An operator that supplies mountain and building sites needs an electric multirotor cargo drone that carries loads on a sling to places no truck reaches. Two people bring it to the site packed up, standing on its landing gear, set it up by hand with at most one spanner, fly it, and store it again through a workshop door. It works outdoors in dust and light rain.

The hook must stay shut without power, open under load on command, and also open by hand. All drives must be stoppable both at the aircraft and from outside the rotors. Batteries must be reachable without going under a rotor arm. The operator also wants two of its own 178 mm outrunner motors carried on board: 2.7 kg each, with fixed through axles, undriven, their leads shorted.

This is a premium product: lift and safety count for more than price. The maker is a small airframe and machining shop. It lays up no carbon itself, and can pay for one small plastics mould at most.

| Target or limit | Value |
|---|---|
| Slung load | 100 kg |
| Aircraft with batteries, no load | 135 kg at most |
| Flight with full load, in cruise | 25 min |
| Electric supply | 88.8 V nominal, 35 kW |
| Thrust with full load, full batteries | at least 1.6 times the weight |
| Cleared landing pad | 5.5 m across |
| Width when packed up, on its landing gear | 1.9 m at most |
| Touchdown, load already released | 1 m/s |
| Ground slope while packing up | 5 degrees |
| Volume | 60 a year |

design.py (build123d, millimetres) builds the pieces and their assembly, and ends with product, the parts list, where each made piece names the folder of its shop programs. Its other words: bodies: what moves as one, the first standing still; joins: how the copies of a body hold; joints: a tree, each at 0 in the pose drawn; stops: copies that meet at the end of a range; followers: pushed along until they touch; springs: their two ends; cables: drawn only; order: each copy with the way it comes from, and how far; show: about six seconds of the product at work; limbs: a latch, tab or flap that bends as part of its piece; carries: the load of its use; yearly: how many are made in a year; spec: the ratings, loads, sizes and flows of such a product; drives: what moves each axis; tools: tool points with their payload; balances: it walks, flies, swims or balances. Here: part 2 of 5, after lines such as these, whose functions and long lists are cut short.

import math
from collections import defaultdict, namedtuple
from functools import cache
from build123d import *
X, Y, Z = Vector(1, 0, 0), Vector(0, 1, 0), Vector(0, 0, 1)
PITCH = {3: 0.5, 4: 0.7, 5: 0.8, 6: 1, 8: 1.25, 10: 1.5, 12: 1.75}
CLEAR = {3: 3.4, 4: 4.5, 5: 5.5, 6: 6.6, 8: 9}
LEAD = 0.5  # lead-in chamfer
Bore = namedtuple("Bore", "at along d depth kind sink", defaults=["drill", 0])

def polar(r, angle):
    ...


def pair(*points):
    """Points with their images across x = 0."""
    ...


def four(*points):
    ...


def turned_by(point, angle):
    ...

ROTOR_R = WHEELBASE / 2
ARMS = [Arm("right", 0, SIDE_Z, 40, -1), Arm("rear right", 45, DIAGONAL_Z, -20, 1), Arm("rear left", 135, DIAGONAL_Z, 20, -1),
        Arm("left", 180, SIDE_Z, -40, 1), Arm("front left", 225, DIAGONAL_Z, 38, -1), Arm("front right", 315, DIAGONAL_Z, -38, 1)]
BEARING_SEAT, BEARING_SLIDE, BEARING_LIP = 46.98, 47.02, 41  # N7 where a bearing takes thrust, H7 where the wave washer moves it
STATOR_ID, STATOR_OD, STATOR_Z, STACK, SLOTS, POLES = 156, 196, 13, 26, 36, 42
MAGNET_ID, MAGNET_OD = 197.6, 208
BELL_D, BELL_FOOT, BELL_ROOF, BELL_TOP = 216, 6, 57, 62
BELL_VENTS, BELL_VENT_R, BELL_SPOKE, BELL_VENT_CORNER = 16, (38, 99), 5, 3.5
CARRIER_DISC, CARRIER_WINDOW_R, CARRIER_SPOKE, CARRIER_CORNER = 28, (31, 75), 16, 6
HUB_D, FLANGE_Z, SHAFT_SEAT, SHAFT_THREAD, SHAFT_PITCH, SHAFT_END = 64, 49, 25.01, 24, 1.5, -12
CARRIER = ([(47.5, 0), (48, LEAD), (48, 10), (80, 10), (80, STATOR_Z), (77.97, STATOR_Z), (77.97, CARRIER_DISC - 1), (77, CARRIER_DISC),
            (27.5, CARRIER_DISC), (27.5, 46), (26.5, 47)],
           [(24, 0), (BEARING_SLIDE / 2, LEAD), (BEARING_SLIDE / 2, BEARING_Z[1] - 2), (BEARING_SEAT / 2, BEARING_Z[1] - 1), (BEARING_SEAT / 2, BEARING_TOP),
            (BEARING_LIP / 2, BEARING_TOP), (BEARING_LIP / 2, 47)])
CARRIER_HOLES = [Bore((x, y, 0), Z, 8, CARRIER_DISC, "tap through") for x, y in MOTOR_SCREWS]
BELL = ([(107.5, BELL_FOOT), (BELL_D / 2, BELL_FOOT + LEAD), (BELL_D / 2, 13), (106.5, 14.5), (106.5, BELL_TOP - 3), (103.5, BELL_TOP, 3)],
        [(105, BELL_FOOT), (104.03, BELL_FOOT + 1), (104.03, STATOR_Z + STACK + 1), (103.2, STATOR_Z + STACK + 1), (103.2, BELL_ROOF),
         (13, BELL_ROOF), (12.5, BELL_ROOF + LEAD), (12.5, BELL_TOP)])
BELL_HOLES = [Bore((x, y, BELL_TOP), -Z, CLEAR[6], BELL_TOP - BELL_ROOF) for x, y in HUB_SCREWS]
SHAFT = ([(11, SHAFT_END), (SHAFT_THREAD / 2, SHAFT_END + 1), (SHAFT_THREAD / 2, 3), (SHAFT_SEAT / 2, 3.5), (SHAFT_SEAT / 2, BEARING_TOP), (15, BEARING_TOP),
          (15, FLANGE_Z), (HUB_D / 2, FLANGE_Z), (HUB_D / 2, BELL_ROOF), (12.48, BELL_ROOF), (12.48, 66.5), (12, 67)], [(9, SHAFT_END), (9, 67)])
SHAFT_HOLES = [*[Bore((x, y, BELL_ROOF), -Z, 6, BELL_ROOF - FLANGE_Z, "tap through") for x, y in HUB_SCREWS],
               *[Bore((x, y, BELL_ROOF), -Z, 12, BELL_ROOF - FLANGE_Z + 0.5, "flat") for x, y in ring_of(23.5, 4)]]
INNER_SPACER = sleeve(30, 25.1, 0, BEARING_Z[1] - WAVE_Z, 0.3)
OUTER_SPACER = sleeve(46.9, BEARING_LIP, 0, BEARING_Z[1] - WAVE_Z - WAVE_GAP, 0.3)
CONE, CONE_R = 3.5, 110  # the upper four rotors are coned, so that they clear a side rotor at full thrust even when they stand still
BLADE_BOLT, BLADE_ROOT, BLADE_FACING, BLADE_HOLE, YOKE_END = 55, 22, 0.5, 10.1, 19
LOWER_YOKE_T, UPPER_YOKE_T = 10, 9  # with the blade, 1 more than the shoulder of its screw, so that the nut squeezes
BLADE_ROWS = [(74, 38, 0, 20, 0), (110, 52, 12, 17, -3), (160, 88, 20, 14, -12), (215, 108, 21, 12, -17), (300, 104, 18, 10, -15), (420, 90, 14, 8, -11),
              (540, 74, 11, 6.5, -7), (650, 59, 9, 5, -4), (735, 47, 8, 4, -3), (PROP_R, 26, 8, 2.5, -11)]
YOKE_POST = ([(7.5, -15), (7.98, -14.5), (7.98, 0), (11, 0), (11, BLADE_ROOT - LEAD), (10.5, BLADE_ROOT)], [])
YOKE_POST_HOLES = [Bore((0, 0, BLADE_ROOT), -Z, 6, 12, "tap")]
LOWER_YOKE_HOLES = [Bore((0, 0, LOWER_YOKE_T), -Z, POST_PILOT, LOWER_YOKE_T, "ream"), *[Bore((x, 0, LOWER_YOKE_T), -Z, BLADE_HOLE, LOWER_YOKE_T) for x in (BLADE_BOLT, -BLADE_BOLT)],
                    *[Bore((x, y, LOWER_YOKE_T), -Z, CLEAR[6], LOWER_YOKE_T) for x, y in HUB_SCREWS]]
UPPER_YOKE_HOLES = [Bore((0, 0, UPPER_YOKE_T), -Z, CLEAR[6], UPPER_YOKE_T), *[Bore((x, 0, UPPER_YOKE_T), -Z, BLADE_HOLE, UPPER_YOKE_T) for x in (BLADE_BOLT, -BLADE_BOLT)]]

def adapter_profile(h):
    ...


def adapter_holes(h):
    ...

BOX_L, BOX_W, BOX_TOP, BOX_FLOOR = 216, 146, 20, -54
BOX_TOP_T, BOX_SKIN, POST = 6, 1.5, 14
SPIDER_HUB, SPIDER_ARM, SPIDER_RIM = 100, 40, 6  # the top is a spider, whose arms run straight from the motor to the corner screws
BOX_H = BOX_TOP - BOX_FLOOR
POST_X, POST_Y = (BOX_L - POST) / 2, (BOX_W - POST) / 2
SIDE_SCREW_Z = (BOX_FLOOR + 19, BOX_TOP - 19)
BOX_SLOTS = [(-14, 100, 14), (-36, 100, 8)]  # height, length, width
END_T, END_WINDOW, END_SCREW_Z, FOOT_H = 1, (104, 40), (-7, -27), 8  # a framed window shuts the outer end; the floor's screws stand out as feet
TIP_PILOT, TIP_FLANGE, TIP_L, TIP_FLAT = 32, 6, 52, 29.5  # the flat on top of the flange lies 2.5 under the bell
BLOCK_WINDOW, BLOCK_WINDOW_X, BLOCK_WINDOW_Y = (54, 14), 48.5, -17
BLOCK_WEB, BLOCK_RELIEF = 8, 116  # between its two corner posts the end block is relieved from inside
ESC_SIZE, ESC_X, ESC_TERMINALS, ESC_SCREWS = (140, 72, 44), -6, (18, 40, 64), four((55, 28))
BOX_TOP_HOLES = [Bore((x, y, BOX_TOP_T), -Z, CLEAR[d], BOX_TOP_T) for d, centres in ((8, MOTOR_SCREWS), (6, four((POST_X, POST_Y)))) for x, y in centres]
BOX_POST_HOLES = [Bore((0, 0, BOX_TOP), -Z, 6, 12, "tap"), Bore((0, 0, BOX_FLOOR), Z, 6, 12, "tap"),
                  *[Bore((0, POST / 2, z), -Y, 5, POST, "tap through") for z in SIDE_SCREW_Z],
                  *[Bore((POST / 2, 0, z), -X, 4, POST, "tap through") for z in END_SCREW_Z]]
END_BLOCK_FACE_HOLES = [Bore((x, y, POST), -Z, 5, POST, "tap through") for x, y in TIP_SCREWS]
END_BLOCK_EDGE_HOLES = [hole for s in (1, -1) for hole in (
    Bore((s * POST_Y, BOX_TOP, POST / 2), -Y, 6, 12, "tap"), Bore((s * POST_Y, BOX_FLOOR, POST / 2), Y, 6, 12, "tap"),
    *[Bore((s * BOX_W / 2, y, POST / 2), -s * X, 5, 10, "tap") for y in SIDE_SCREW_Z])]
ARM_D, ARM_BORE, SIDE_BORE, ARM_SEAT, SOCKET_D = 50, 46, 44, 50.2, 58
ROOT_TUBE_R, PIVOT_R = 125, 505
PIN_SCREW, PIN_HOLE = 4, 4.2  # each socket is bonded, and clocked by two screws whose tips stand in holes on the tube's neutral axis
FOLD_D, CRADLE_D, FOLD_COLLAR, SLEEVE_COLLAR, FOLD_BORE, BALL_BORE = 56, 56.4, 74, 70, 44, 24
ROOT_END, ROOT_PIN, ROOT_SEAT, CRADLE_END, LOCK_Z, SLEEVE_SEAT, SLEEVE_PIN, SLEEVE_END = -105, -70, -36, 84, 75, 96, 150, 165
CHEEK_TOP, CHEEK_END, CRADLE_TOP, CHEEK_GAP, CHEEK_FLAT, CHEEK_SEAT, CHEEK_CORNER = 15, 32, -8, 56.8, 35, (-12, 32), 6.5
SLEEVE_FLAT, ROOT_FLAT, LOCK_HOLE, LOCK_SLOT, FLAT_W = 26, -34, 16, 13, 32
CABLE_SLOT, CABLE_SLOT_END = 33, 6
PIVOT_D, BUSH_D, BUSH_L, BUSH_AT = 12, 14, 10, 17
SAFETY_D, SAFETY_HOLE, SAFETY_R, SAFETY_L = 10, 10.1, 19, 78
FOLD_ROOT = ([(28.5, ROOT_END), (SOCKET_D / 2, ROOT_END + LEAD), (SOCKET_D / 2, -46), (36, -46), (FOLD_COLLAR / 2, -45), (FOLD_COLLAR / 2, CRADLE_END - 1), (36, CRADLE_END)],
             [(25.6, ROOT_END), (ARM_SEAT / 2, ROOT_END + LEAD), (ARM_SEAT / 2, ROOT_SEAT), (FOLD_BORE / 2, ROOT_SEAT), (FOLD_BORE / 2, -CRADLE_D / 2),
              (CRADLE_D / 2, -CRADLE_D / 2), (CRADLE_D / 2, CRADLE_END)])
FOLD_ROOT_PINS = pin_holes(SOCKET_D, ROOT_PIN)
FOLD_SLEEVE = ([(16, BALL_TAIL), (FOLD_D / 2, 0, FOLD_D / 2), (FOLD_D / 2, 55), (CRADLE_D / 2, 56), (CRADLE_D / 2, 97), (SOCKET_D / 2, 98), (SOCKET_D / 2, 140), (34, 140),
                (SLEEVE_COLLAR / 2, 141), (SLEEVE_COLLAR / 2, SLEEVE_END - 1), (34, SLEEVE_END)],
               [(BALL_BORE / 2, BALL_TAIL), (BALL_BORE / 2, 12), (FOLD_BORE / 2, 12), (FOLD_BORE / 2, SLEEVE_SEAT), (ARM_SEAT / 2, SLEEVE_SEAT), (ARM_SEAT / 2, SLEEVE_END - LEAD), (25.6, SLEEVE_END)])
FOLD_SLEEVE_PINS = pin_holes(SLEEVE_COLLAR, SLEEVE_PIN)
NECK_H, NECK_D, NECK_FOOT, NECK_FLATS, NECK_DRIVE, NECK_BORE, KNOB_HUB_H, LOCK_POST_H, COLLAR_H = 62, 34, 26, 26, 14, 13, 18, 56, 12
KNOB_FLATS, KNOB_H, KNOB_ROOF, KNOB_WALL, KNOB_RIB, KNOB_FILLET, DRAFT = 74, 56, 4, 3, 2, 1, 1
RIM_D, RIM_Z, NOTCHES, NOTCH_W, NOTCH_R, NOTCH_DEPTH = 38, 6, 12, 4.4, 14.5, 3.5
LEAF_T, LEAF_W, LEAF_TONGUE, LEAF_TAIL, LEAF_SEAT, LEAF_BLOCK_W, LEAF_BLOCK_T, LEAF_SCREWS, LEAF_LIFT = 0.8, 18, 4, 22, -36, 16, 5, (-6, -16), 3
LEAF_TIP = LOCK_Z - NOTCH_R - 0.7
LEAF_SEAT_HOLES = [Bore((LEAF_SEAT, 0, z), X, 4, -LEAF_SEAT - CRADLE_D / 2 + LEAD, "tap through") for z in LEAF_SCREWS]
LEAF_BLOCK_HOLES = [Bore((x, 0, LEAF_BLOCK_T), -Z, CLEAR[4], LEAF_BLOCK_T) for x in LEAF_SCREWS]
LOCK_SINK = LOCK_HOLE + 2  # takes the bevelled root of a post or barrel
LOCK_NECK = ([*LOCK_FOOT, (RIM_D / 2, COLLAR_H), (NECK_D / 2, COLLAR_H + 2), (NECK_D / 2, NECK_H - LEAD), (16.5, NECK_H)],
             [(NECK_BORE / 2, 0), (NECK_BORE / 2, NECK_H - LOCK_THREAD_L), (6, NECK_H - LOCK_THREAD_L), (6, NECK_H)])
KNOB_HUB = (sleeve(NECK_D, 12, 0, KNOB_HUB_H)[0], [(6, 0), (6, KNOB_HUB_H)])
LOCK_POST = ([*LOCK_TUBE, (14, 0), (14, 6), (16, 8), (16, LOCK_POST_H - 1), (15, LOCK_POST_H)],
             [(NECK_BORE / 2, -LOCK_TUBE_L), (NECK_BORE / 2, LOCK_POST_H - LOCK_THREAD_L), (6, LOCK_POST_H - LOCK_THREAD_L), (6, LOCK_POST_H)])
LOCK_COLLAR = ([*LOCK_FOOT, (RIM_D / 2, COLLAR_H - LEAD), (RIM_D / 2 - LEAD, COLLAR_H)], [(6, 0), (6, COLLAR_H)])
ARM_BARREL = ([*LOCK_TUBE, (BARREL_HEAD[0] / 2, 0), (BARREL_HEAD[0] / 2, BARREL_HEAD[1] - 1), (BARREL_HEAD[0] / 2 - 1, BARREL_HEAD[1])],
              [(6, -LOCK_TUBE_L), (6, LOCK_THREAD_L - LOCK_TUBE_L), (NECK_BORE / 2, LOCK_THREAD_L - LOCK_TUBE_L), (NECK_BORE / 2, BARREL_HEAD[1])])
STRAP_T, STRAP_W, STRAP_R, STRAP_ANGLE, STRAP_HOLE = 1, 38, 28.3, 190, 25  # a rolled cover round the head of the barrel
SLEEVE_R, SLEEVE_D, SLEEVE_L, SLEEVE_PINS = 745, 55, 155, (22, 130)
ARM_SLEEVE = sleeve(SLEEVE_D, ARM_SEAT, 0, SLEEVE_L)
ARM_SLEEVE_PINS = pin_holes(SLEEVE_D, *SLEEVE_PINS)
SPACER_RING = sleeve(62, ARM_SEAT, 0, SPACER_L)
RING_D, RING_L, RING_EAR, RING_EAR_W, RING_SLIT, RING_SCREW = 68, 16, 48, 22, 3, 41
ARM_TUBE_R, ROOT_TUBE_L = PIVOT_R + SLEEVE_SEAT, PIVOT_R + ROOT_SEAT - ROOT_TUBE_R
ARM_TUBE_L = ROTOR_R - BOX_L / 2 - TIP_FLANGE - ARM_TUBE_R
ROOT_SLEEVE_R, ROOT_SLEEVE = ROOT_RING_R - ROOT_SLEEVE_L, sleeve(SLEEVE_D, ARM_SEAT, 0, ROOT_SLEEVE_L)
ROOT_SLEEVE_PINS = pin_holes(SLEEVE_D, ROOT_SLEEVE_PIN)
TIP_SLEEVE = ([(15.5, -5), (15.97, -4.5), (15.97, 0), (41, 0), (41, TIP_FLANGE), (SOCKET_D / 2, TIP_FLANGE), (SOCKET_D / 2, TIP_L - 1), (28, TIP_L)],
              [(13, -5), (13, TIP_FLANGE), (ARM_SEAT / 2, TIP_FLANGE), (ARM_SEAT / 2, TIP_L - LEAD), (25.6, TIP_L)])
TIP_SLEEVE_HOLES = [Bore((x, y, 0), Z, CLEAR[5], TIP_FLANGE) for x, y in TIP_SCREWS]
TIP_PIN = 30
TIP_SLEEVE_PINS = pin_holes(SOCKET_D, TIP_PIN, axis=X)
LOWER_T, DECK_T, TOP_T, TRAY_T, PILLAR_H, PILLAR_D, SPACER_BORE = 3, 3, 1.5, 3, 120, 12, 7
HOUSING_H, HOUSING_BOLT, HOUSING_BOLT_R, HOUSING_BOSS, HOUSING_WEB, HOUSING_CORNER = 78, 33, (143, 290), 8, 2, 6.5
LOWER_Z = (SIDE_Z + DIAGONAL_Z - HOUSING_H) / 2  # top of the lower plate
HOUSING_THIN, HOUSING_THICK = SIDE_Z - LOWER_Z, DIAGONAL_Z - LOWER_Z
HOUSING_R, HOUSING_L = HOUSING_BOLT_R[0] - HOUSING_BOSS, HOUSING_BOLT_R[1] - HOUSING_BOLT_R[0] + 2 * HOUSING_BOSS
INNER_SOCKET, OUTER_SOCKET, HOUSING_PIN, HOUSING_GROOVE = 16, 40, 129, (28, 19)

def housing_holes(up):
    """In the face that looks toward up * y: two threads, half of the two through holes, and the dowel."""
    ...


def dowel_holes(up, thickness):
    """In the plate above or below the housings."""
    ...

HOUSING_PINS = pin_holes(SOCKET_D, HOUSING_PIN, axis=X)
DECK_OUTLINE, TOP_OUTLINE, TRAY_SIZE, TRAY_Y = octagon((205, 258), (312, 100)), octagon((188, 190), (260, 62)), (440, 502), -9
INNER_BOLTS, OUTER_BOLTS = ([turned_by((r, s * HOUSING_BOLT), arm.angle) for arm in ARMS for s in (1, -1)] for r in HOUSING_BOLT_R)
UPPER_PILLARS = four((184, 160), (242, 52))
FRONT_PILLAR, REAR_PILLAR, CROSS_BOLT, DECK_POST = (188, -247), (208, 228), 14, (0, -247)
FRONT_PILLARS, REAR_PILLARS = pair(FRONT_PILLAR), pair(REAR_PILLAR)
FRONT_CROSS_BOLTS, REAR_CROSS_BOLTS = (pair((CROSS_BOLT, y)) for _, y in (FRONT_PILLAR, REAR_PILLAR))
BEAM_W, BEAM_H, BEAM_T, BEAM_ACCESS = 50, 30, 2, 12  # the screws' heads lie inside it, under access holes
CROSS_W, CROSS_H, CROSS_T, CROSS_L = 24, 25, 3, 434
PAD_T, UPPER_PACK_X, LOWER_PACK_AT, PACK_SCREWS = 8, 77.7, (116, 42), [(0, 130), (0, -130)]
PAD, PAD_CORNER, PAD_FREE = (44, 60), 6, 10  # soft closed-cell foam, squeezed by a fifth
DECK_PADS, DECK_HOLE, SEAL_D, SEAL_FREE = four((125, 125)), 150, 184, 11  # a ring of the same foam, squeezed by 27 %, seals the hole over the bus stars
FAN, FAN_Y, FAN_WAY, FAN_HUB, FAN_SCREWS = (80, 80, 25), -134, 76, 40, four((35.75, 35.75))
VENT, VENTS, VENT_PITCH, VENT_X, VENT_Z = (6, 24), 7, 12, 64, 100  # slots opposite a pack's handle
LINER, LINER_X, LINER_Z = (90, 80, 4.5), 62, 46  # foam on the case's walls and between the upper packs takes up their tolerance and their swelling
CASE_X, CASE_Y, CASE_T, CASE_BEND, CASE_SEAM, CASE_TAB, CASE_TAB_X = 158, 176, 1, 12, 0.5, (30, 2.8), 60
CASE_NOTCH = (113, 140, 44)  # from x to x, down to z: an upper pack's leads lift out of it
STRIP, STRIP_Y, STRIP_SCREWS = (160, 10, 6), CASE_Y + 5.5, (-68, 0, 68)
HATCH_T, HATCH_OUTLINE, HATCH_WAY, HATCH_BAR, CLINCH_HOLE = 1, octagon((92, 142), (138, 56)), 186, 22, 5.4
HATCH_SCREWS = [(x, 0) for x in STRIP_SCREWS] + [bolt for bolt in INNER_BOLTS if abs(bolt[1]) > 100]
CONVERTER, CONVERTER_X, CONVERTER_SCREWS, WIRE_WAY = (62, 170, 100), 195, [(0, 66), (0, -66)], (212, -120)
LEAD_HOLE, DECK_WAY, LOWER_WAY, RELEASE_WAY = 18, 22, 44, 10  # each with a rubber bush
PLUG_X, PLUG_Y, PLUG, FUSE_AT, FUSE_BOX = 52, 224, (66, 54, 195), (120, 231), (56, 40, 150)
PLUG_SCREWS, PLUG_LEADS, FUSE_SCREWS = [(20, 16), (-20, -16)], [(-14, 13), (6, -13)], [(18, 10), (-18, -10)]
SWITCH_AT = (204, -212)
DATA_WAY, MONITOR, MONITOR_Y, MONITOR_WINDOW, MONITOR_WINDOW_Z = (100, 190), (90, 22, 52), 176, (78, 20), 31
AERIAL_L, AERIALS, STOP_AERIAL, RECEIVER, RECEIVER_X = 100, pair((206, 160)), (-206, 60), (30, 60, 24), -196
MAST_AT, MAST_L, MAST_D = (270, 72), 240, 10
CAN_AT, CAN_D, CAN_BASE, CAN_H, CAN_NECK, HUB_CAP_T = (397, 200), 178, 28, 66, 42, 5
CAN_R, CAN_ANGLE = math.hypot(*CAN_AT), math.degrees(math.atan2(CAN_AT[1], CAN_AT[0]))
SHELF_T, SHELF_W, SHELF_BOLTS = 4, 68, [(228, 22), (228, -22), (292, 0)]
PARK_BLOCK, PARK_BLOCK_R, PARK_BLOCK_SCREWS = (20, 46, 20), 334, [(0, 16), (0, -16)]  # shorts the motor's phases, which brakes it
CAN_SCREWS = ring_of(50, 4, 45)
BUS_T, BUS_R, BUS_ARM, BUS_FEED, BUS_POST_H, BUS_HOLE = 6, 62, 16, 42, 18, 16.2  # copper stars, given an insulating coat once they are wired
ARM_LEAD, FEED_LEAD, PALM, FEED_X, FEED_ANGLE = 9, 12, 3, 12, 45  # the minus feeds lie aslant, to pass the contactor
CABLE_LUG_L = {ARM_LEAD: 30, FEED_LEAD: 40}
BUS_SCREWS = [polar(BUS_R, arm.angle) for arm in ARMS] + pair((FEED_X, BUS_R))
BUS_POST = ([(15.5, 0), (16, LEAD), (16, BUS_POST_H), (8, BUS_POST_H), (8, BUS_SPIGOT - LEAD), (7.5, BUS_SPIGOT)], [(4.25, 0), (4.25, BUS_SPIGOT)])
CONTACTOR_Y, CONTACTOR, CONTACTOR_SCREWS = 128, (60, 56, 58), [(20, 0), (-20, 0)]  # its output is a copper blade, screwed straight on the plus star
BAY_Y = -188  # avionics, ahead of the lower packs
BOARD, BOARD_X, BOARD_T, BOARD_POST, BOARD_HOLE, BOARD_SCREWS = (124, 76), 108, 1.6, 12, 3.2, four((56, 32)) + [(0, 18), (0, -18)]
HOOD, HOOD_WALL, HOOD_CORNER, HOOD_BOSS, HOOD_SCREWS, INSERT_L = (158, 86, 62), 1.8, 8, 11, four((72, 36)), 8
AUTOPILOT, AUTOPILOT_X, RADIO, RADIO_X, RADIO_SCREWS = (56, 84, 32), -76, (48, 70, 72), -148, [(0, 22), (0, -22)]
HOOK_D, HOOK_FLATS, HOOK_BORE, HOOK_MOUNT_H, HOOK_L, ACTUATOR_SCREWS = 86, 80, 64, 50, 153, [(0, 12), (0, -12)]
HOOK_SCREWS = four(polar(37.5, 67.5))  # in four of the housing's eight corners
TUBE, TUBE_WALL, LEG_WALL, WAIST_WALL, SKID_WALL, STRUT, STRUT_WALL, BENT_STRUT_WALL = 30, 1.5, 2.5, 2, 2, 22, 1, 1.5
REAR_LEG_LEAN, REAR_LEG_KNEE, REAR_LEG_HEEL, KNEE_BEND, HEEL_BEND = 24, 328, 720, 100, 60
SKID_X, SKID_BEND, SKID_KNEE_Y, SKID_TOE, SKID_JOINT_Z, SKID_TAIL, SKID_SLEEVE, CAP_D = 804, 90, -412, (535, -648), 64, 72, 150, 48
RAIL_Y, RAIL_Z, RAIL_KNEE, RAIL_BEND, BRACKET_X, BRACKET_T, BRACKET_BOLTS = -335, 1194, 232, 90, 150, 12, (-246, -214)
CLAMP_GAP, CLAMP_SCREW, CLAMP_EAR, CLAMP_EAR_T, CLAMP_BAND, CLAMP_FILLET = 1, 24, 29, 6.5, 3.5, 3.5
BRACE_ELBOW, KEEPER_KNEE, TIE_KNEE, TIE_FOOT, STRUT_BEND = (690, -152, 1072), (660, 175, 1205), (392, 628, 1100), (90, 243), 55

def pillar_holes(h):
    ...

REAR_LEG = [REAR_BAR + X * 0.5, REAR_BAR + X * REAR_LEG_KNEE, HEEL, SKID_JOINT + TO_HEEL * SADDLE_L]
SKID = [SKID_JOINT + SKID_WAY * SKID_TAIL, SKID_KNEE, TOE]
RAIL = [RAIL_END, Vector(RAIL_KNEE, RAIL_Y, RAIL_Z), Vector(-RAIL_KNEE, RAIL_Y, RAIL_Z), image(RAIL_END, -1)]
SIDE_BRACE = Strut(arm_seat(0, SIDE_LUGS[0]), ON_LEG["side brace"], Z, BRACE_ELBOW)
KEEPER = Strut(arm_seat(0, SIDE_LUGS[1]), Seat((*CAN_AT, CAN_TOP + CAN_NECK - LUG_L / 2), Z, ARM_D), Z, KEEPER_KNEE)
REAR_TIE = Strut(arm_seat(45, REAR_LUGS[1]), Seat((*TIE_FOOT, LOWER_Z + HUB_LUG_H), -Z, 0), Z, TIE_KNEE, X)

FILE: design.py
# Bent tubes: diameter, wall, corners, bend radii
BENT = {"Rear leg": (TUBE, TUBE_WALL, REAR_LEG, [KNEE_BEND, HEEL_BEND]), "Skid": (TUBE, SKID_WALL, SKID, [SKID_BEND]), "Front rail": (TUBE, TUBE_WALL, RAIL, [RAIL_BEND] * 2),
        "Side brace": (STRUT, BENT_STRUT_WALL, SIDE_BRACE.points, [STRUT_BEND]), "Keeper": (STRUT, BENT_STRUT_WALL, KEEPER.points, [STRUT_BEND]),
        "Rear tie": (STRUT, BENT_STRUT_WALL, REAR_TIE.points, [STRUT_BEND])}
# The rail bracket lies flat: x to the rear, y up from the lower plate
BRACKET_RAIL = (RAIL_Y, RAIL_Z - LOWER_Z)
CAP_HOLES = [Bore((-CLAMP_GAP / 2 - CLAMP_EAR_T, s * CLAMP_SCREW, BRACKET_T / 2), X, CLEAR[5], CLAMP_EAR_T) for s in (1, -1)]
BRACKET_HOLES = [*[Bore((RAIL_Y + CLAMP_GAP / 2, BRACKET_RAIL[1] + s * CLAMP_SCREW, BRACKET_T / 2), X, 5, 11, "tap") for s in (1, -1)],
                 *[Bore((y, z, BRACKET_T / 2), way, 6, 15, "tap") for y in BRACKET_BOLTS for z, way in ((HOUSING_H, -Y), (0, Y))]]


# ---- Sketches and features that pieces share ----
def half_section(outside, inside=()):
    """The section of a turned piece from its two profiles, each running toward +z; (r, z, radius) ends a convex arc."""
    back = list(inside)[::-1] or [(0, outside[-1][1]), (0, outside[0][1])]
    if back[-1][0] == 0:
        back.append((0, outside[0][1]))
    elif back[0][0] == 0:
        back.insert(0, (0, outside[-1][1]))
    points = [*outside, *back, outside[0][:2]]
    with BuildSketch(Plane.XZ) as section:
        with BuildLine():
            for a, b in zip(points, points[1:]):
                if len(b) == 3:
                    RadiusArc(a[:2], b[:2], -b[2])
                elif a[:2] != b:
                    Line(a[:2], b)
        make_face()
    return section.sketch


def drill_depth(hole):
    return hole.depth + 3 * PITCH[hole.d] if hole.kind == "tap" else hole.depth


def bores(holes):
    """What the holes take away. A blind thread has three pitches of core hole under it."""
    solids = []
    for hole in holes:
        plane = Plane(origin=Vector(hole.at) - Vector(hole.along), z_dir=hole.along)
        solids.append(Solid.make_cylinder(hole.d / 2, hole.depth + 1, plane))
        if hole.kind == "tap":
            solids[-1] += Solid.make_cylinder((hole.d - PITCH[hole.d]) / 2, drill_depth(hole) + 1, plane)
        if hole.sink:
            solids[-1] += Solid.make_cone(hole.sink / 2 + 1, 0, hole.sink / 2 + 1, plane)
    return solids


def turned(profile, holes=()):
    with BuildPart() as piece:
        revolve(half_section(*profile), Axis.Z)
        if holes:
            add(bores(holes), mode=Mode.SUBTRACT)
    return piece.part


def plate(sketch, thickness, holes=()):
    with BuildPart() as piece:
        extrude(sketch, thickness, dir=Z)
        if holes:
            add(bores(holes), mode=Mode.SUBTRACT)
    return piece.part


def between_spokes(radii, count, spoke, corner):
    """The window between the spoke on +x and the next of count spokes."""
    with BuildSketch() as window:
        Circle(radii[1])
        Circle(radii[0], mode=Mode.SUBTRACT)
        split(bisect_by=Plane(origin=(0, spoke / 2, 0), z_dir=Y))
        split(bisect_by=Plane(origin=(*polar(spoke / 2, 360 / count - 90), 0), z_dir=(*polar(1, 360 / count - 90), 0)))
        fillet(window.vertices(), corner)
    return window.sketch


def circles(*groups):
    """Round holes for a sketch, from (diameter, centres)."""
    return [Pos(x, y) * Face(Wire.make_circle(d / 2)) for d, centres in groups for x, y in centres]


def around(centres, offsets):
    """A unit's hole pattern at each of its places, mirrored on the left."""
    return [(cx + math.copysign(1, cx) * x, cy + y) for cx, cy in centres for x, y in offsets]


# ---- Motor ----
def carrier_window():
    return between_spokes(CARRIER_WINDOW_R, 4, CARRIER_SPOKE, CARRIER_CORNER)


def bell_vent():
    return between_spokes(BELL_VENT_R, BELL_VENTS, BELL_SPOKE, BELL_VENT_CORNER)


@cache
def make_stator_carrier():
    with BuildPart() as carrier:
        revolve(half_section(*CARRIER), Axis.Z)
        extrude([carrier_window().rotate(Axis.Z, 90 * k).face() for k in range(4)], CARRIER_DISC, dir=Z, mode=Mode.SUBTRACT)
        add(bores(CARRIER_HOLES), mode=Mode.SUBTRACT)
    return carrier.part


@cache
def make_motor_bell():
    with BuildPart() as bell:
        revolve(half_section(*BELL), Axis.Z)
        vent = Pos(0, 0, BELL_ROOF) * bell_vent()
        extrude([vent.rotate(Axis.Z, 360 * k / BELL_VENTS).face() for k in range(BELL_VENTS)], BELL_TOP - BELL_ROOF, dir=Z, mode=Mode.SUBTRACT)
        add(bores(BELL_HOLES), mode=Mode.SUBTRACT)
    return bell.part


@cache
def make_motor_shaft():
    return turned(SHAFT, SHAFT_HOLES)


@cache
def make_inner_spacer():
    return turned(INNER_SPACER)


@cache
def make_outer_spacer():
    return turned(OUTER_SPACER)


@cache
def make_stator():
    with BuildPart() as stator:
        with BuildSketch(Plane.XY.offset(STATOR_Z)):
            Circle(STATOR_ID / 2 + 5)
            Circle(STATOR_ID / 2, mode=Mode.SUBTRACT)
            with PolarLocations(STATOR_OD / 2 - 1.5, SLOTS):
                Rectangle(2.4, 14.5)
        extrude(amount=STACK)
        with BuildSketch(Plane.XY.offset(STATOR_Z - 5)):  # coils
            with PolarLocations(89, SLOTS):
                Rectangle(13, 12.5)
        extrude(amount=STACK + 10)
    return stator.part


@cache
def make_magnet_ring():
    with BuildPart() as ring:
        with BuildSketch(Plane.XY.offset(STATOR_Z - 1)):
            Circle(MAGNET_OD / 2)
            Circle(MAGNET_OD / 2 - 2.5, mode=Mode.SUBTRACT)
            with PolarLocations(MAGNET_ID / 2 + 1.5, POLES):
                Rectangle(3, 12)
        extrude(amount=STACK + 2)
    return ring.part


@cache
def make_ring(od, bore, length, edge=0):
    """Bearing rings, washers and plain tubes."""
    with BuildPart() as ring:
        with BuildSketch():
            Circle(od / 2)
            Circle(bore / 2, mode=Mode.SUBTRACT)
        extrude(amount=length)
        if edge:
            chamfer(ring.edges().filter_by(GeomType.CIRCLE), edge)
    return ring.part


@cache
def make_shaft_nut():
    with BuildPart() as nut:
        revolve(half_section([(15.5, 0), (19, 2), (19, 7)], [(SHAFT_THREAD / 2, 0), (SHAFT_THREAD / 2, 7)]), Axis.Z)
        with PolarLocations(19, 4):
            Box(4, 5, 20, mode=Mode.SUBTRACT)
    return nut.part


# ---- Propeller ----
@cache
def make_prop_adapter(height):
    return turned(adapter_profile(height), adapter_holes(height))


def yoke_outline(waist):
    with BuildSketch() as yoke:
        SlotCenterToCenter(2 * BLADE_BOLT, 2 * YOKE_END)
        if waist:
            Circle(waist / 2)
            fillet([v for v in yoke.vertices() if abs(v.X) < waist / 2 - 1], 20)
    return yoke.sketch


@cache
def make_lower_yoke():
    return plate(yoke_outline(HUB_D), LOWER_YOKE_T, LOWER_YOKE_HOLES)


@cache
def make_upper_yoke():
    return plate(yoke_outline(0), UPPER_YOKE_T, UPPER_YOKE_HOLES)


@cache
def make_yoke_post():
    return turned(YOKE_POST, YOKE_POST_HOLES)


@cache
def make_blade(hand, cone=0):
    """A carbon blade along +x from the rotor's axis; hand = 1 has its raised leading edge toward +y."""
    with BuildPart() as blade:
        for r, chord, angle, thick, sweep_back in BLADE_ROWS:
            camber, rise = 0.04 * chord * (angle > 0), max(0, r - CONE_R) * math.tan(math.radians(cone))
            foil = [Vector(chord / 2 * math.cos(t), thick / 2 * math.sin(t) * (1 + 0.45 * math.cos(t) * (angle > 0)) + camber * math.sin(t) ** 2).rotate(Axis.Z, angle)
                    for t in (math.radians(a) for a in range(0, 360, 30))]
            with BuildSketch(Plane.YZ.offset(r)):
                with BuildLine():
                    Spline([(hand * (p.X + sweep_back), p.Y + rise + sweep_back * math.tan(math.radians(angle))) for p in foil], periodic=True)
                make_face()
        loft()
        with Locations((BLADE_BOLT, 0, 0)):
            Cylinder(21, BLADE_ROOT - 2 * BLADE_FACING)
            Box(24, 42, BLADE_ROOT - 2 * BLADE_FACING, align=(Align.MIN, Align.CENTER, Align.CENTER))
            Cylinder(18, BLADE_ROOT)  # bonded friction washers
            Cylinder(BLADE_HOLE / 2, BLADE_ROOT, mode=Mode.SUBTRACT)
    return blade.part


# ---- Motor box ----
def box_top_sketch():
    with BuildSketch() as windows:
        Rectangle(BOX_L - 2 * SPIDER_RIM, BOX_W - 2 * SPIDER_RIM)
        Circle(SPIDER_HUB / 2, mode=Mode.SUBTRACT)
        for s in (1, -1):
            Rectangle(2 * BOX_L, SPIDER_ARM, rotation=s * math.degrees(math.atan2(POST_Y, POST_X)), mode=Mode.SUBTRACT)
        fillet(windows.vertices(), 5)
    with BuildSketch() as top:
        RectangleRounded(BOX_L, BOX_W, 6)
        add(windows.sketch, mode=Mode.SUBTRACT)
        Circle(BEARING_LIP / 2, mode=Mode.SUBTRACT)
    return top.sketch


def box_floor_sketch():
    with BuildSketch() as floor:
        RectangleRounded(BOX_L, BOX_W, 6)
        with Locations((0, 52), (0, -52)):
            SlotOverall(160, 22, mode=Mode.SUBTRACT)
        with Locations((ESC_X, 0)):
            RectangleRounded(90, 52, 10, mode=Mode.SUBTRACT)
        add(circles((CLEAR[6], four((POST_X, POST_Y))), (CLEAR[4], [(ESC_X + x, y) for x, y in ESC_SCREWS])), mode=Mode.SUBTRACT)
    return floor.sketch


def box_side_sketch():
    with BuildSketch() as side:
        with Locations((0, (BOX_TOP + BOX_FLOOR) / 2)):
            RectangleRounded(BOX_L, BOX_H + 4, 4)
        for z, length, width in BOX_SLOTS:
            with Locations((0, z)):
                RectangleRounded(length, width, 3, mode=Mode.SUBTRACT)
        with Locations((0, BOX_TOP + 2)):  # air from the motor
            SlotOverall(90, 18, mode=Mode.SUBTRACT)
        add(circles((CLEAR[5], pair(*[(POST_X, z) for z in SIDE_SCREW_Z]))), mode=Mode.SUBTRACT)
    return side.sketch


def box_end_sketch():
    with BuildSketch() as end:
        with Locations((0, (BOX_TOP + BOX_FLOOR) / 2)):
            RectangleRounded(BOX_W, BOX_H, 2)
            RectangleRounded(*END_WINDOW, 4, mode=Mode.SUBTRACT)
        add(circles((CLEAR[4], pair(*[(POST_Y, z) for z in END_SCREW_Z]))), mode=Mode.SUBTRACT)
    return end.sketch


@cache
def make_box_end():
    return plate(box_end_sketch(), END_T)


@cache
def make_box_top():
    return plate(box_top_sketch(), BOX_TOP_T, BOX_TOP_HOLES)


@cache
def make_box_floor():
    return plate(box_floor_sketch(), BOX_SKIN)


@cache
def make_box_side():
    return plate(box_side_sketch(), BOX_SKIN)


@cache
def make_box_post():
    with BuildPart() as post:
        with BuildSketch(Plane.XY.offset(BOX_FLOOR)):
            Rectangle(POST, POST)
        extrude(amount=BOX_H)
        add(bores(BOX_POST_HOLES), mode=Mode.SUBTRACT)
    return post.part


def end_block_sketch():
    with BuildSketch() as block:
        with Locations((0, (BOX_TOP + BOX_FLOOR) / 2)):
            Rectangle(BOX_W, BOX_H)
        with Locations(*pair((BLOCK_WINDOW_X, BLOCK_WINDOW_Y))):
            SlotOverall(*BLOCK_WINDOW, rotation=90, mode=Mode.SUBTRACT)
        with Locations((0, -35)):
            Circle(11, mode=Mode.SUBTRACT)
        Circle(TIP_PILOT / 2, mode=Mode.SUBTRACT)
    return block.sketch


@cache
def make_end_block():
    with BuildPart() as block:
        add(plate(end_block_sketch(), POST, END_BLOCK_FACE_HOLES + END_BLOCK_EDGE_HOLES))
        with Locations((0, 0, BLOCK_WEB)):
            Box(BLOCK_RELIEF, 2 * BOX_H, POST, align=(Align.CENTER, Align.CENTER, Align.MIN), mode=Mode.SUBTRACT)
    return block.part


@cache
def make_tip_sleeve():
    with BuildPart() as tip:
        revolve(half_section(*TIP_SLEEVE), Axis.Z)
        with Locations((0, TIP_FLAT, 0)):
            Box(2 * ARM_D, ARM_D, TIP_L, align=(Align.CENTER, Align.MIN, Align.CENTER), mode=Mode.SUBTRACT)
        add(bores(TIP_SLEEVE_HOLES + TIP_SLEEVE_PINS), mode=Mode.SUBTRACT)
    return tip.part


def cased(size, screws=(), thread=4, fins=0, corner=5):
    """A bought unit in a case that stands on z = 0, with tapped holes in its base."""
    with BuildPart() as unit:
        with BuildSketch():
            RectangleRounded(size[0], size[1], corner)
        extrude(amount=size[2])
        chamfer(unit.edges().group_by(Axis.Z)[-1], 2)
        if fins:
            with Locations((0, 0, size[2])), GridLocations(1, size[1] / (fins + 1), 1, fins):
                Box(size[0], 4, 20, mode=Mode.SUBTRACT)
        if screws:
            add(bores([Bore((x, y, 0), Z, thread, 14) for x, y in screws]), mode=Mode.SUBTRACT)
    return unit.part


@cache
def make_speed_controller():
    with BuildPart() as controller:
        add(cased(ESC_SIZE, ESC_SCREWS, fins=7))
        with Locations((6 - ESC_SIZE[0] / 2, 0, 0)):
            Box(*ESC_TERMINALS, align=(Align.MIN, Align.CENTER, Align.MIN))
    return controller.part


# ---- Arm ----
def cradle_cut(level):
    """What is milled from the root, seen from above (y across, z along the arm), down to that level."""
    start = {CHEEK_TOP: -CRADLE_D / 2, 0: -CRADLE_D / 2, CRADLE_TOP: CHEEK_END}[level]
    with BuildSketch() as cut:
        with Locations((0, start)):
            RectangleRounded(CHEEK_GAP if level == 0 else 2 * FOLD_COLLAR, 150, CHEEK_CORNER, align=(Align.CENTER, Align.MIN))
    return cut.sketch


def above(level):
    return Plane(origin=(level, 0, 0), x_dir=Y, z_dir=X)


def lock_slot():
    with BuildSketch() as slot:
        SlotCenterPoint((0, CRADLE_END), (0, LOCK_Z), LOCK_SLOT)
    return slot.sketch

@cache
def make_fold_root():
    with BuildPart() as root:
        revolve(half_section(*FOLD_ROOT), Axis.Z)
        for level in (CHEEK_TOP, 0, CRADLE_TOP):
            extrude(above(level) * cradle_cut(level), FOLD_COLLAR, dir=X, mode=Mode.SUBTRACT)
        with Locations((ROOT_FLAT, 0, LOCK_Z + 10)):  # seat of the lock
            Box(10, FOLD_COLLAR, FLAT_W + 20, align=(Align.MAX, Align.CENTER, Align.CENTER), mode=Mode.SUBTRACT)
        with Locations(*[(0, s * (CHEEK_FLAT + 5), CHEEK_SEAT[0]) for s in (1, -1)]):  # seats of the screw, its nut and the pin
            Box(FOLD_COLLAR, 10, CHEEK_SEAT[1] - CHEEK_SEAT[0], align=(Align.CENTER, Align.CENTER, Align.MIN), mode=Mode.SUBTRACT)
        with Locations((-SAFETY_R, 0, 0), (0, 0, SAFETY_R)):
            Cylinder(SAFETY_HOLE / 2, 2 * FOLD_COLLAR, rotation=(90, 0, 0), mode=Mode.SUBTRACT)
        Cylinder(PIVOT_D / 2, 2 * FOLD_COLLAR, rotation=(90, 0, 0), mode=Mode.SUBTRACT)
        extrude(above(0) * lock_slot(), FOLD_COLLAR, dir=-X, mode=Mode.SUBTRACT)
        with Locations((LEAF_SEAT, 0, -LEAF_TAIL / 2)):  # seat of the pawl
            Box(10, FOLD_COLLAR, LEAF_TAIL + 2, align=(Align.MAX, Align.CENTER, Align.CENTER), mode=Mode.SUBTRACT)
        add(bores(FOLD_ROOT_PINS + LEAF_SEAT_HOLES), mode=Mode.SUBTRACT)
    return root.part


def cable_slot():
    with BuildSketch() as slot:
        SlotCenterPoint((0, CABLE_SLOT_END - 30), (0, CABLE_SLOT_END), CABLE_SLOT)
    return slot.sketch


@cache
def make_fold_sleeve():
    with BuildPart() as half:
        revolve(half_section(*FOLD_SLEEVE), Axis.Z)
        extrude(above(0) * cable_slot(), FOLD_D, dir=X, mode=Mode.SUBTRACT)
        with Locations((SLEEVE_FLAT, 0, LOCK_Z)):
            Box(10, FOLD_D, FLAT_W, align=(Align.MIN, Align.CENTER, Align.CENTER), mode=Mode.SUBTRACT)
        with Locations((0, 0, LOCK_Z)):
            Cylinder(LOCK_HOLE / 2, 2 * FOLD_D, rotation=(0, 90, 0), mode=Mode.SUBTRACT)
        with Locations((-SAFETY_R, 0, 0)):
            Cylinder(SAFETY_HOLE / 2, 2 * FOLD_D, rotation=(90, 0, 0), mode=Mode.SUBTRACT)
        Cylinder(BUSH_D / 2, 2 * FOLD_D, rotation=(90, 0, 0), mode=Mode.SUBTRACT)
        add(bores([*FOLD_SLEEVE_PINS, Bore((SLEEVE_FLAT, 0, LOCK_Z), -X, LOCK_HOLE, 2, sink=LOCK_SINK)]), mode=Mode.SUBTRACT)
    return half.part


@cache
def make_safety_pin():
    """Its balls are drawn in."""
    r = SAFETY_D / 2 - 0.02
    return turned(([(r - 1, -SAFETY_L), (r, 1 - SAFETY_L), (r, 0), (8, 0), (8, 4), (6, 6), (6, 15), (9, 17), (9, 20), (3.5, 20), (3.5, 24)], []))


def with_flats(profile):
    """Two flats at the top, which the knob drives."""
    with BuildPart() as neck:
        revolve(half_section(*profile), Axis.Z)
        with Locations(*[(0, s * (NECK_FLATS / 2 + 5), profile[0][-1][1]) for s in (1, -1)]):
            Box(2 * NECK_D, 10, 2 * NECK_DRIVE, mode=Mode.SUBTRACT)
    return neck.part


def rim_notch():
    with BuildSketch() as notch:
        SlotCenterPoint((RIM_D / 2 + 1, 0), (NOTCH_R + NOTCH_W / 2, 0), NOTCH_W)
    return notch.sketch


def notched(blank):
    with BuildPart() as lock:
        add(blank)
        notch = Pos(0, 0, RIM_Z) * rim_notch()
        extrude([notch.rotate(Axis.Z, 360 * k / NOTCHES).face() for k in range(NOTCHES)], NOTCH_DEPTH, dir=Z, mode=Mode.SUBTRACT)
    return lock.part


@cache
def make_lock_neck():
    return notched(with_flats(LOCK_NECK))


def leaf_sketch():
    """x runs along the arm from the pivot; the leaf is free from x = 0."""
    shoulder = LOCK_Z - RIM_D / 2 - 1
    half = [(-LEAF_TAIL, LEAF_W / 2), (shoulder - 14, LEAF_W / 2), (shoulder, LEAF_TONGUE / 2), (LEAF_TIP, LEAF_TONGUE / 2)]
    with BuildSketch() as leaf:
        Polygon(*[(x, -y) for x, y in half], *half[::-1], align=None)
        fillet(leaf.vertices(), 1.8)
        add(circles((CLEAR[4], [(x, 0) for x in LEAF_SCREWS])), mode=Mode.SUBTRACT)
    return leaf.sketch


@cache
def make_lock_pawl():
    return plate(leaf_sketch(), LEAF_T)


@cache
def make_pawl_block():
    with BuildPart() as block:
        Box(LEAF_TAIL, LEAF_BLOCK_W, LEAF_BLOCK_T, align=(Align.MAX, Align.CENTER, Align.MIN))
        add(bores(LEAF_BLOCK_HOLES), mode=Mode.SUBTRACT)
    return block.part


@cache
def make_knob_hub():
    return with_flats(KNOB_HUB)


@cache
def make_lock_post():
    return turned(LOCK_POST)


@cache
def make_lock_collar():
    return notched(turned(LOCK_COLLAR))


@cache
def make_arm_barrel():
    return turned(ARM_BARREL)


def strap_flat():
    middle = STRAP_R + STRAP_T / 2
    with BuildSketch() as flat:
        Rectangle(math.radians(STRAP_ANGLE) * middle, STRAP_W)
        SlotOverall(2 * middle * math.asin(STRAP_HOLE / 2 / middle) - 0.1, STRAP_HOLE - 0.3, mode=Mode.SUBTRACT)
    return flat.sketch


@cache
def make_barrel_strap():
    """Rolled about z, its middle on +x."""
    with BuildPart() as strap:
        with BuildSketch(Plane.XZ.rotated((0, 0, -STRAP_ANGLE / 2))), Locations((STRAP_R + STRAP_T / 2, 0)):
            Rectangle(STRAP_T, STRAP_W)
        revolve(axis=Axis.Z, revolution_arc=STRAP_ANGLE)
        add(bores([Bore((STRAP_R + STRAP_T, 0, 0), -X, STRAP_HOLE, 10)]), mode=Mode.SUBTRACT)
    return strap.part


def knob_skin():
    with BuildPart() as skin:
        with BuildSketch(Plane.XY.offset(KNOB_ROOF - KNOB_H)) as outline:
            RegularPolygon(KNOB_FLATS / 2, 8, major_radius=False, rotation=22.5)
            fillet(outline.vertices(), 7)
        extrude(amount=KNOB_H, taper=DRAFT)
        chamfer(skin.edges().group_by(Axis.Z)[-1], 3)
    return skin.part


@cache
def make_lock_knob():
    """An eight-sided shell with a ribbed hub; z = 0 lies on the neck."""
    hub = NECK_DRIVE - 1
    with BuildPart() as knob:
        add(knob_skin())
        with BuildSketch(Plane.XY.offset(KNOB_ROOF - KNOB_H)) as hollow:
            RegularPolygon(KNOB_FLATS / 2 - KNOB_WALL, 8, major_radius=False, rotation=22.5)
            fillet(hollow.vertices(), 4)
        extrude(amount=KNOB_H - KNOB_ROOF, taper=DRAFT, mode=Mode.SUBTRACT)
        with BuildSketch():
            Circle(NECK_D / 2 + KNOB_WALL + 0.5)
            Rectangle(2 * NECK_D, NECK_FLATS + 2 * KNOB_WALL + 1, mode=Mode.INTERSECT)
        extrude(amount=-hub, taper=DRAFT)
        for angle in (0, 90):
            with BuildSketch():
                Rectangle(KNOB_FLATS - KNOB_WALL - 2, KNOB_RIB + 0.4, rotation=angle)
            extrude(amount=2 - hub, taper=DRAFT)
        roof = knob.edges().filter_by_position(Axis.Z, -0.01, 0.01)
        ribs = knob.edges().filter_by_position(Axis.Z, 1.9 - hub, -1).filter_by(lambda e: min(abs(e.center().X), abs(e.center().Y)) < KNOB_RIB)
        rib_ends = ribs.filter_by(lambda e: e.center().Z > 3 - hub or e.length < 2 * KNOB_RIB)
        fillet(roof + rib_ends, KNOB_FILLET)
        with BuildSketch():
            Circle(NECK_D / 2 + 0.15)
            Rectangle(2 * NECK_D, NECK_FLATS + 0.2, mode=Mode.INTERSECT)
        extrude(amount=-hub, taper=-DRAFT / 2, mode=Mode.SUBTRACT)
        Cylinder(6.3, 2 * KNOB_H, mode=Mode.SUBTRACT)
    return knob.part


def carbon_tube(bore, length, pins):
    with BuildPart() as tube:
        add(make_ring(ARM_D, bore, length, 0.3))
        with Locations(*[(0, 0, z) for z in pins]):
            Cylinder(PIN_HOLE / 2, 2 * ARM_D, rotation=(90, 0, 0), mode=Mode.SUBTRACT)
    return tube.part


@cache
def make_root_tube(bore, *sleeve_pins):
    return carbon_tube(bore, ROOT_TUBE_L, [r - ROOT_TUBE_R for r in (HOUSING_R + HOUSING_PIN, PIVOT_R + ROOT_PIN, *sleeve_pins)])


@cache
def make_root_sleeve():
    return turned(ROOT_SLEEVE, ROOT_SLEEVE_PINS)


@cache
def make_arm_tube(bore, sleeve_pins=()):
    pins = [PIVOT_R + SLEEVE_PIN, *[SLEEVE_R + z for z in sleeve_pins], ROTOR_R - BOX_L / 2 - TIP_PIN]
    return carbon_tube(bore, ARM_TUBE_L, [r - ARM_TUBE_R for r in pins])


@cache
def make_arm_sleeve():
    return turned(ARM_SLEEVE, ARM_SLEEVE_PINS)


@cache
def make_spacer_ring():
    return turned(SPACER_RING)


def end_ring_outline():
    with BuildSketch() as ring:
        Circle(RING_D / 2)
        Rectangle(RING_EAR, RING_EAR_W, align=(Align.MIN, Align.CENTER))
        fillet(ring.vertices().filter_by(lambda v: v.X > 0 and abs(v.Y) > 1), 4.5)
    return ring.sketch


END_RING_HOLES = [Bore((RING_SCREW, RING_EAR_W / 2, RING_L / 2), -Y, CLEAR[5], RING_EAR_W / 2), Bore((RING_SCREW, -RING_EAR_W / 2, RING_L / 2), Y, 5, RING_EAR_W / 2, "tap through")]


@cache
def make_end_ring():
    with BuildPart() as ring:
        extrude(end_ring_outline(), RING_L, dir=Z)
        Cylinder(ARM_D / 2, 3 * RING_L, mode=Mode.SUBTRACT)
        Box(RING_D, RING_SLIT, 3 * RING_L, align=(Align.MIN, Align.CENTER, Align.CENTER), mode=Mode.SUBTRACT)
        add(bores(END_RING_HOLES), mode=Mode.SUBTRACT)
    return ring.part


# ---- Hub ----
def shelf_bolts():
    return pair(*[turned_by(p, CAN_ANGLE) for p in SHELF_BOLTS])


def bracket_bolts():
    return pair(*[(BRACKET_X, y) for y in BRACKET_BOLTS])


def plug_lead_holes():
    return around(pair((PLUG_X, PLUG_Y)), PLUG_LEADS)


def deck_sketch():
    with BuildSketch() as deck:
        Polygon(*DECK_OUTLINE, align=None)
        fillet(deck.vertices(), 12)
        add(circles((DECK_HOLE, [(0, 0)]), (FAN_WAY, [(0, FAN_Y)]), (CLEAR[4], around([(0, FAN_Y)], FAN_SCREWS)), (RELEASE_WAY, pair(DATA_WAY))), mode=Mode.SUBTRACT)
        with Locations(*four((CASE_TAB_X, CASE_Y - CASE_T / 2))):
            Rectangle(CASE_TAB[0] + 1.5, DECK_T, mode=Mode.SUBTRACT)
        plugs, fuses, converters = pair((PLUG_X, PLUG_Y)), pair(FUSE_AT), pair((CONVERTER_X, 0))
        add(circles((CLEAR[8], INNER_BOLTS + OUTER_BOLTS), (CLEAR[6], UPPER_PILLARS + FRONT_PILLARS + bracket_bolts() + [MAST_AT, DECK_POST]),
                    (CLEAR[4], around(plugs, PLUG_SCREWS) + around(fuses, FUSE_SCREWS) + around(converters, CONVERTER_SCREWS)),
                    (LEAD_HOLE, plug_lead_holes()), (DECK_WAY, pair(WIRE_WAY))), mode=Mode.SUBTRACT)
    return deck.sketch


def lower_plate_sketch():
    with BuildSketch() as lower:
        Polygon(*DECK_OUTLINE, align=None)
        fillet(lower.vertices(), 12)
        with Locations((0, -165)):  # cable way to the avionics
            RectangleRounded(120, 100, 20, mode=Mode.SUBTRACT)
        with Locations(*[Pos(*polar(sum(HOUSING_BOLT_R) / 2, arm.angle)) * Rot(0, 0, arm.angle) for arm in ARMS]):
            RectangleRounded(96, 44, 16, mode=Mode.SUBTRACT)
        add(circles((CLEAR[6], FRONT_PILLARS + REAR_PILLARS + bracket_bolts() + shelf_bolts() + [DECK_POST]), (CLEAR[8], INNER_BOLTS + OUTER_BOLTS + pair(TIE_FOOT) + [(0, 0)]),
                    (CLEAR[4], around([(0, CONTACTOR_Y), (0, MONITOR_Y)], CONTACTOR_SCREWS)), (LOWER_WAY, pair(WIRE_WAY))), mode=Mode.SUBTRACT)
    return lower.sketch


def strip_screws():
    return [(x, s * STRIP_Y) for x in STRIP_SCREWS for s in (1, -1)]


def top_plate_sketch():
    with BuildSketch() as way:
        Circle(HATCH_WAY / 2)
        Rectangle(HATCH_WAY, HATCH_BAR, mode=Mode.SUBTRACT)
        fillet(way.vertices().filter_by(lambda v: abs(v.Y) < HATCH_BAR), 6)
    with BuildSketch() as top:
        Polygon(*TOP_OUTLINE, align=None)
        fillet(top.vertices(), 8)
        add([way.sketch, *circles((CLEAR[6], UPPER_PILLARS), (CLEAR[4], strip_screws()), (CLINCH_HOLE, HATCH_SCREWS))], mode=Mode.SUBTRACT)
    return top.sketch


def hatch_sketch():
    with BuildSketch() as hatch:
        Polygon(*HATCH_OUTLINE, align=None)
        fillet(hatch.vertices(), 20)
        add(circles((CLEAR[4], HATCH_SCREWS)), mode=Mode.SUBTRACT)
    return hatch.sketch


def beam_holes():
    return [(CLEAR[6], REAR_CROSS_BOLTS + HOOK_SCREWS), (CLEAR[4], ACTUATOR_SCREWS)]


def tray_sketch():
    with BuildSketch() as tray:
        with Locations((0, TRAY_Y)):
            RectangleRounded(*TRAY_SIZE, 10)
        with Locations(*pair(LOWER_PACK_AT)):
            RectangleRounded(120, 224, 20, mode=Mode.SUBTRACT)
        add(circles(*beam_holes(), (RELEASE_WAY, [(0, 0)]), (BEAM_ACCESS, FRONT_CROSS_BOLTS), (CLEAR[6], FRONT_PILLARS + REAR_PILLARS + around(pair(LOWER_PACK_AT), PACK_SCREWS)),
                    (CLEAR[4], around([(RADIO_X, BAY_Y), (RECEIVER_X, BAY_Y)], RADIO_SCREWS) + around([(BOARD_X, BAY_Y)], HOOD_SCREWS)),
                    (4.2, around([(BOARD_X, BAY_Y)], BOARD_SCREWS)), (6.3, [SWITCH_AT, STOP_AERIAL, *AERIALS])), mode=Mode.SUBTRACT)
    return tray.sketch


def shelf_sketch():
    with BuildSketch() as shelf:
        with Locations((CAN_R, 0)):
            Circle(CAN_D / 2)
            RectangleRounded(CAN_R - SHELF_BOLTS[0][0] + 12, SHELF_W, 10, align=(Align.MAX, Align.CENTER))
        fillet(shelf.vertices().filter_by(lambda v: CAN_R - CAN_D / 2 < v.X < CAN_R - 50), 25)
        add(circles((CLEAR[6], SHELF_BOLTS + [(CAN_R + x, y) for x, y in CAN_SCREWS]), (70, [(CAN_R, 0)]),
                    (36, [(CAN_R + x, y) for x, y in (polar(61, a) for a in (-90, 0, 90))]),
                    (CLEAR[4], around([(PARK_BLOCK_R, 0)], PARK_BLOCK_SCREWS))), mode=Mode.SUBTRACT)
    return shelf.sketch


def pad_sketch():
    with BuildSketch() as pad:
        RectangleRounded(*PAD, PAD_CORNER)
    return pad.sketch


def seal_sketch():
    with BuildSketch() as seal:
        Circle(SEAL_D / 2)
        Circle(DECK_HOLE / 2, mode=Mode.SUBTRACT)
    return seal.sketch


def bus_sketch():
    with BuildSketch() as star:
        Circle(34)
        for arm in ARMS:
            SlotCenterPoint(polar(BUS_R / 2, arm.angle), polar(BUS_R, arm.angle), BUS_ARM)
        RectangleRounded(BUS_FEED, BUS_R + BUS_ARM / 2, 6, align=(Align.CENTER, Align.MIN))
        Circle(BUS_HOLE / 2, mode=Mode.SUBTRACT)
    return star.sketch


BUS_HOLES = [Bore((x, y, BUS_T), -Z, 6, BUS_T, "tap through") for x, y in BUS_SCREWS]


@cache
def make_deck():
    return plate(deck_sketch(), DECK_T, dowel_holes(1, DECK_T))


@cache
def make_lower_plate():
    return plate(lower_plate_sketch(), LOWER_T, dowel_holes(-1, LOWER_T))


@cache
def make_top_plate():
    return plate(top_plate_sketch(), TOP_T)


@cache
def make_hatch():
    return plate(hatch_sketch(), HATCH_T)


STRIP_HOLES = [Bore((x, 0, STRIP[2]), -Z, 4, STRIP[2], "tap through") for x in STRIP_SCREWS]


@cache
def make_lid_strip():
    with BuildPart() as strip:
        Box(*STRIP, align=(Align.CENTER, Align.CENTER, Align.MIN))
        add(bores(STRIP_HOLES), mode=Mode.SUBTRACT)
    return strip.part


@cache
def make_tray():
    return plate(tray_sketch(), TRAY_T)


@cache
def make_motor_shelf():
    return plate(shelf_sketch(), SHELF_T)


@cache
def make_pack_pad():
    return plate(pad_sketch(), PAD_FREE)


@cache
def make_deck_seal():
    return plate(seal_sketch(), SEAL_FREE)


def liner_sketch():
    with BuildSketch() as liner:
        RectangleRounded(*LINER[:2], 5)
    return liner.sketch


@cache
def make_pack_liner():
    return plate(liner_sketch(), LINER[2])


def damper_sketch():
    with BuildSketch() as damper:
        RectangleRounded(AUTOPILOT[0] - 4, AUTOPILOT[1] - 4, 5)
    return damper.sketch


@cache
def make_autopilot_damper():
    return plate(damper_sketch(), PAD_T)


@cache
def make_bus_star():
    return plate(bus_sketch(), BUS_T, BUS_HOLES)


@cache
def make_bus_post():
    return turned(BUS_POST)


HOUSING_PLAN = Plane(origin=(0, -HOUSING_THICK, 0), x_dir=Z, z_dir=Y)


def housing_outline():
    with BuildSketch() as plan:
        Rectangle(HOUSING_L, SOCKET_D, align=(Align.MIN, Align.CENTER))
        with Locations((HOUSING_BOSS, 0), (HOUSING_L - HOUSING_BOSS, 0)):
            RectangleRounded(2 * HOUSING_BOSS, 2 * (HOUSING_BOLT + HOUSING_BOSS), 5)
        fillet(plan.vertices().filter_by(lambda v: abs(abs(v.Y) - SOCKET_D / 2) < 0.1 and 1 < v.X < HOUSING_L - 1), HOUSING_CORNER)
    return HOUSING_PLAN * plan.sketch


def housing_pocket():
    with BuildSketch() as pocket, Locations((INNER_SOCKET, 0)):
        RectangleRounded(HOUSING_L - INNER_SOCKET - OUTER_SOCKET, SOCKET_D - 2 * HOUSING_WEB, HOUSING_CORNER, align=(Align.MIN, Align.CENTER))
    return HOUSING_PLAN * pocket.sketch


@cache
def make_root_housing():
    with BuildPart() as housing:
        extrude(housing_outline(), HOUSING_H, dir=Y)
        extrude(housing_pocket(), HOUSING_H, dir=Y, mode=Mode.SUBTRACT)
        with Locations((0, -HOUSING_THICK, 0)):
            Box(*HOUSING_GROOVE, HOUSING_L, align=(Align.CENTER, Align.MIN, Align.MIN), mode=Mode.SUBTRACT)
        add(bores([Bore((0, 0, 0), Z, ARM_SEAT, HOUSING_L), *housing_holes(1), *housing_holes(-1), *HOUSING_PINS]), mode=Mode.SUBTRACT)
    return housing.part


@cache
def make_pillar(height):
    with BuildPart() as pillar:
        Cylinder(PILLAR_D / 2, height, align=(Align.CENTER, Align.CENTER, Align.MIN))
        add(bores(pillar_holes(height)), mode=Mode.SUBTRACT)
    return pillar.part


HOOK_BEAM_HOLES = [*[hole for d, centres in beam_holes() for x, y in centres for hole in (Bore((x, y, 0), Z, d, BEAM_T), Bore((x, y, BEAM_H), -Z, BEAM_ACCESS if d > 5 else 8, BEAM_T))],
                   *[hole for x, y in FRONT_CROSS_BOLTS for hole in (Bore((x, y, BEAM_H), -Z, CLEAR[6], BEAM_T), Bore((x, y, 0), Z, BEAM_ACCESS, BEAM_T))],
                   Bore((0, 0, 0), Z, RELEASE_WAY, BEAM_T), Bore((0, 0, BEAM_H), -Z, RELEASE_WAY, BEAM_T)]
CROSS_BEAM_HOLES = [Bore((0, s * y, 0), Z, CLEAR[6], CROSS_T) for y in (CROSS_BOLT, FRONT_PILLAR[0], REAR_PILLAR[0]) for s in (1, -1)]
HOOK_BEAM_ENDS, CROSS_BEAM_ENDS = (FRONT_PILLAR[1] - CROSS_W / 2, REAR_PILLAR[1] + CROSS_W / 2), (-CROSS_L / 2, CROSS_L / 2)


def channel_section(w, h, t):
    half = [(w / 2, 0), (w / 2, h), (w / 2 - t, h), (w / 2 - t, t)]
    return half + [(-x, z) for x, z in half[::-1]]


@cache
def make_hook_beam():
    with BuildPart() as beam:
        with BuildSketch(Plane.XZ.offset(-HOOK_BEAM_ENDS[1])), Locations((0, BEAM_H / 2)):
            Rectangle(BEAM_W, BEAM_H)
            Rectangle(BEAM_W - 2 * BEAM_T, BEAM_H - 2 * BEAM_T, mode=Mode.SUBTRACT)
        extrude(amount=HOOK_BEAM_ENDS[1] - HOOK_BEAM_ENDS[0], dir=-Y)
        add(bores(HOOK_BEAM_HOLES), mode=Mode.SUBTRACT)
    return beam.part


@cache
def make_cross_beam():
    with BuildPart() as beam:
        with BuildSketch(Plane.XZ.offset(-CROSS_L / 2)):
            Polygon(*channel_section(CROSS_W, CROSS_H, CROSS_T), align=None)
        extrude(amount=CROSS_L, dir=-Y)
        add(bores(CROSS_BEAM_HOLES), mode=Mode.SUBTRACT)
    return beam.part


@cache
def make_spacer_tube(length):
    return make_ring(PILLAR_D, SPACER_BORE, length)


@cache
def make_cable_bush(hole):
    r = hole / 2
    return turned(([(r + 2, -1.5), (r + 2, 0), (r - 0.1, 0), (r - 0.1, 3)], [(r - 1.5, -1.5), (r - 1.5, 3)]))


@cache
def make_cable_lug(cable):
    """A crimp lug with an M6 hole, its barrel along +x."""
    r = cable / 2 + 1
    with BuildPart() as lug:
        with BuildSketch():
            SlotCenterPoint((4, 0), (0, 0), 14)
            Circle(3.2, mode=Mode.SUBTRACT)
        extrude(amount=PALM)
        with BuildSketch(Plane.YZ.offset(CABLE_LUG_L[cable])), Locations((0, r + LEAD)):
            Circle(r)
        extrude(amount=10 - CABLE_LUG_L[cable])
    return lug.part


def case_notch():
    """In the plane of the case's back."""
    x0, x1, z = CASE_NOTCH
    with BuildSketch() as notch, Locations((x0, z)):
        RectangleRounded(x1 - x0, PILLAR_H, 10, align=(Align.MIN, Align.MIN))
    return notch.sketch


def case_vents():
    """In the plane of the case's back."""
    with BuildSketch() as vents, Locations((VENT_X, VENT_Z)), GridLocations(VENT_PITCH, 1, VENTS, 1):
        SlotOverall(VENT[1], VENT[0], rotation=90)
    return vents.sketch


@cache
def make_case_wall(side):
    """Half of the battery case: a U that stands on the deck with two tabs. The halves meet in the middle of the front and of the back."""
    with BuildPart() as wall:
        with BuildSketch():
            RectangleRounded(2 * CASE_X, 2 * CASE_Y, CASE_BEND + CASE_T)
            RectangleRounded(2 * (CASE_X - CASE_T), 2 * (CASE_Y - CASE_T), CASE_BEND, mode=Mode.SUBTRACT)
            split(bisect_by=Plane(origin=(CASE_SEAM, 0, 0), z_dir=X))
        extrude(amount=PILLAR_H)
        with Locations(*[(CASE_TAB_X, s * (CASE_Y - CASE_T / 2), -CASE_TAB[1] / 2) for s in (1, -1)]):
            Box(CASE_TAB[0], CASE_T, CASE_TAB[1])
        for opening in (case_notch(), case_vents()):
            extrude(Plane.XZ.offset(-side * CASE_Y) * opening, CASE_T, dir=-side * Y, mode=Mode.SUBTRACT)
    return wall.part
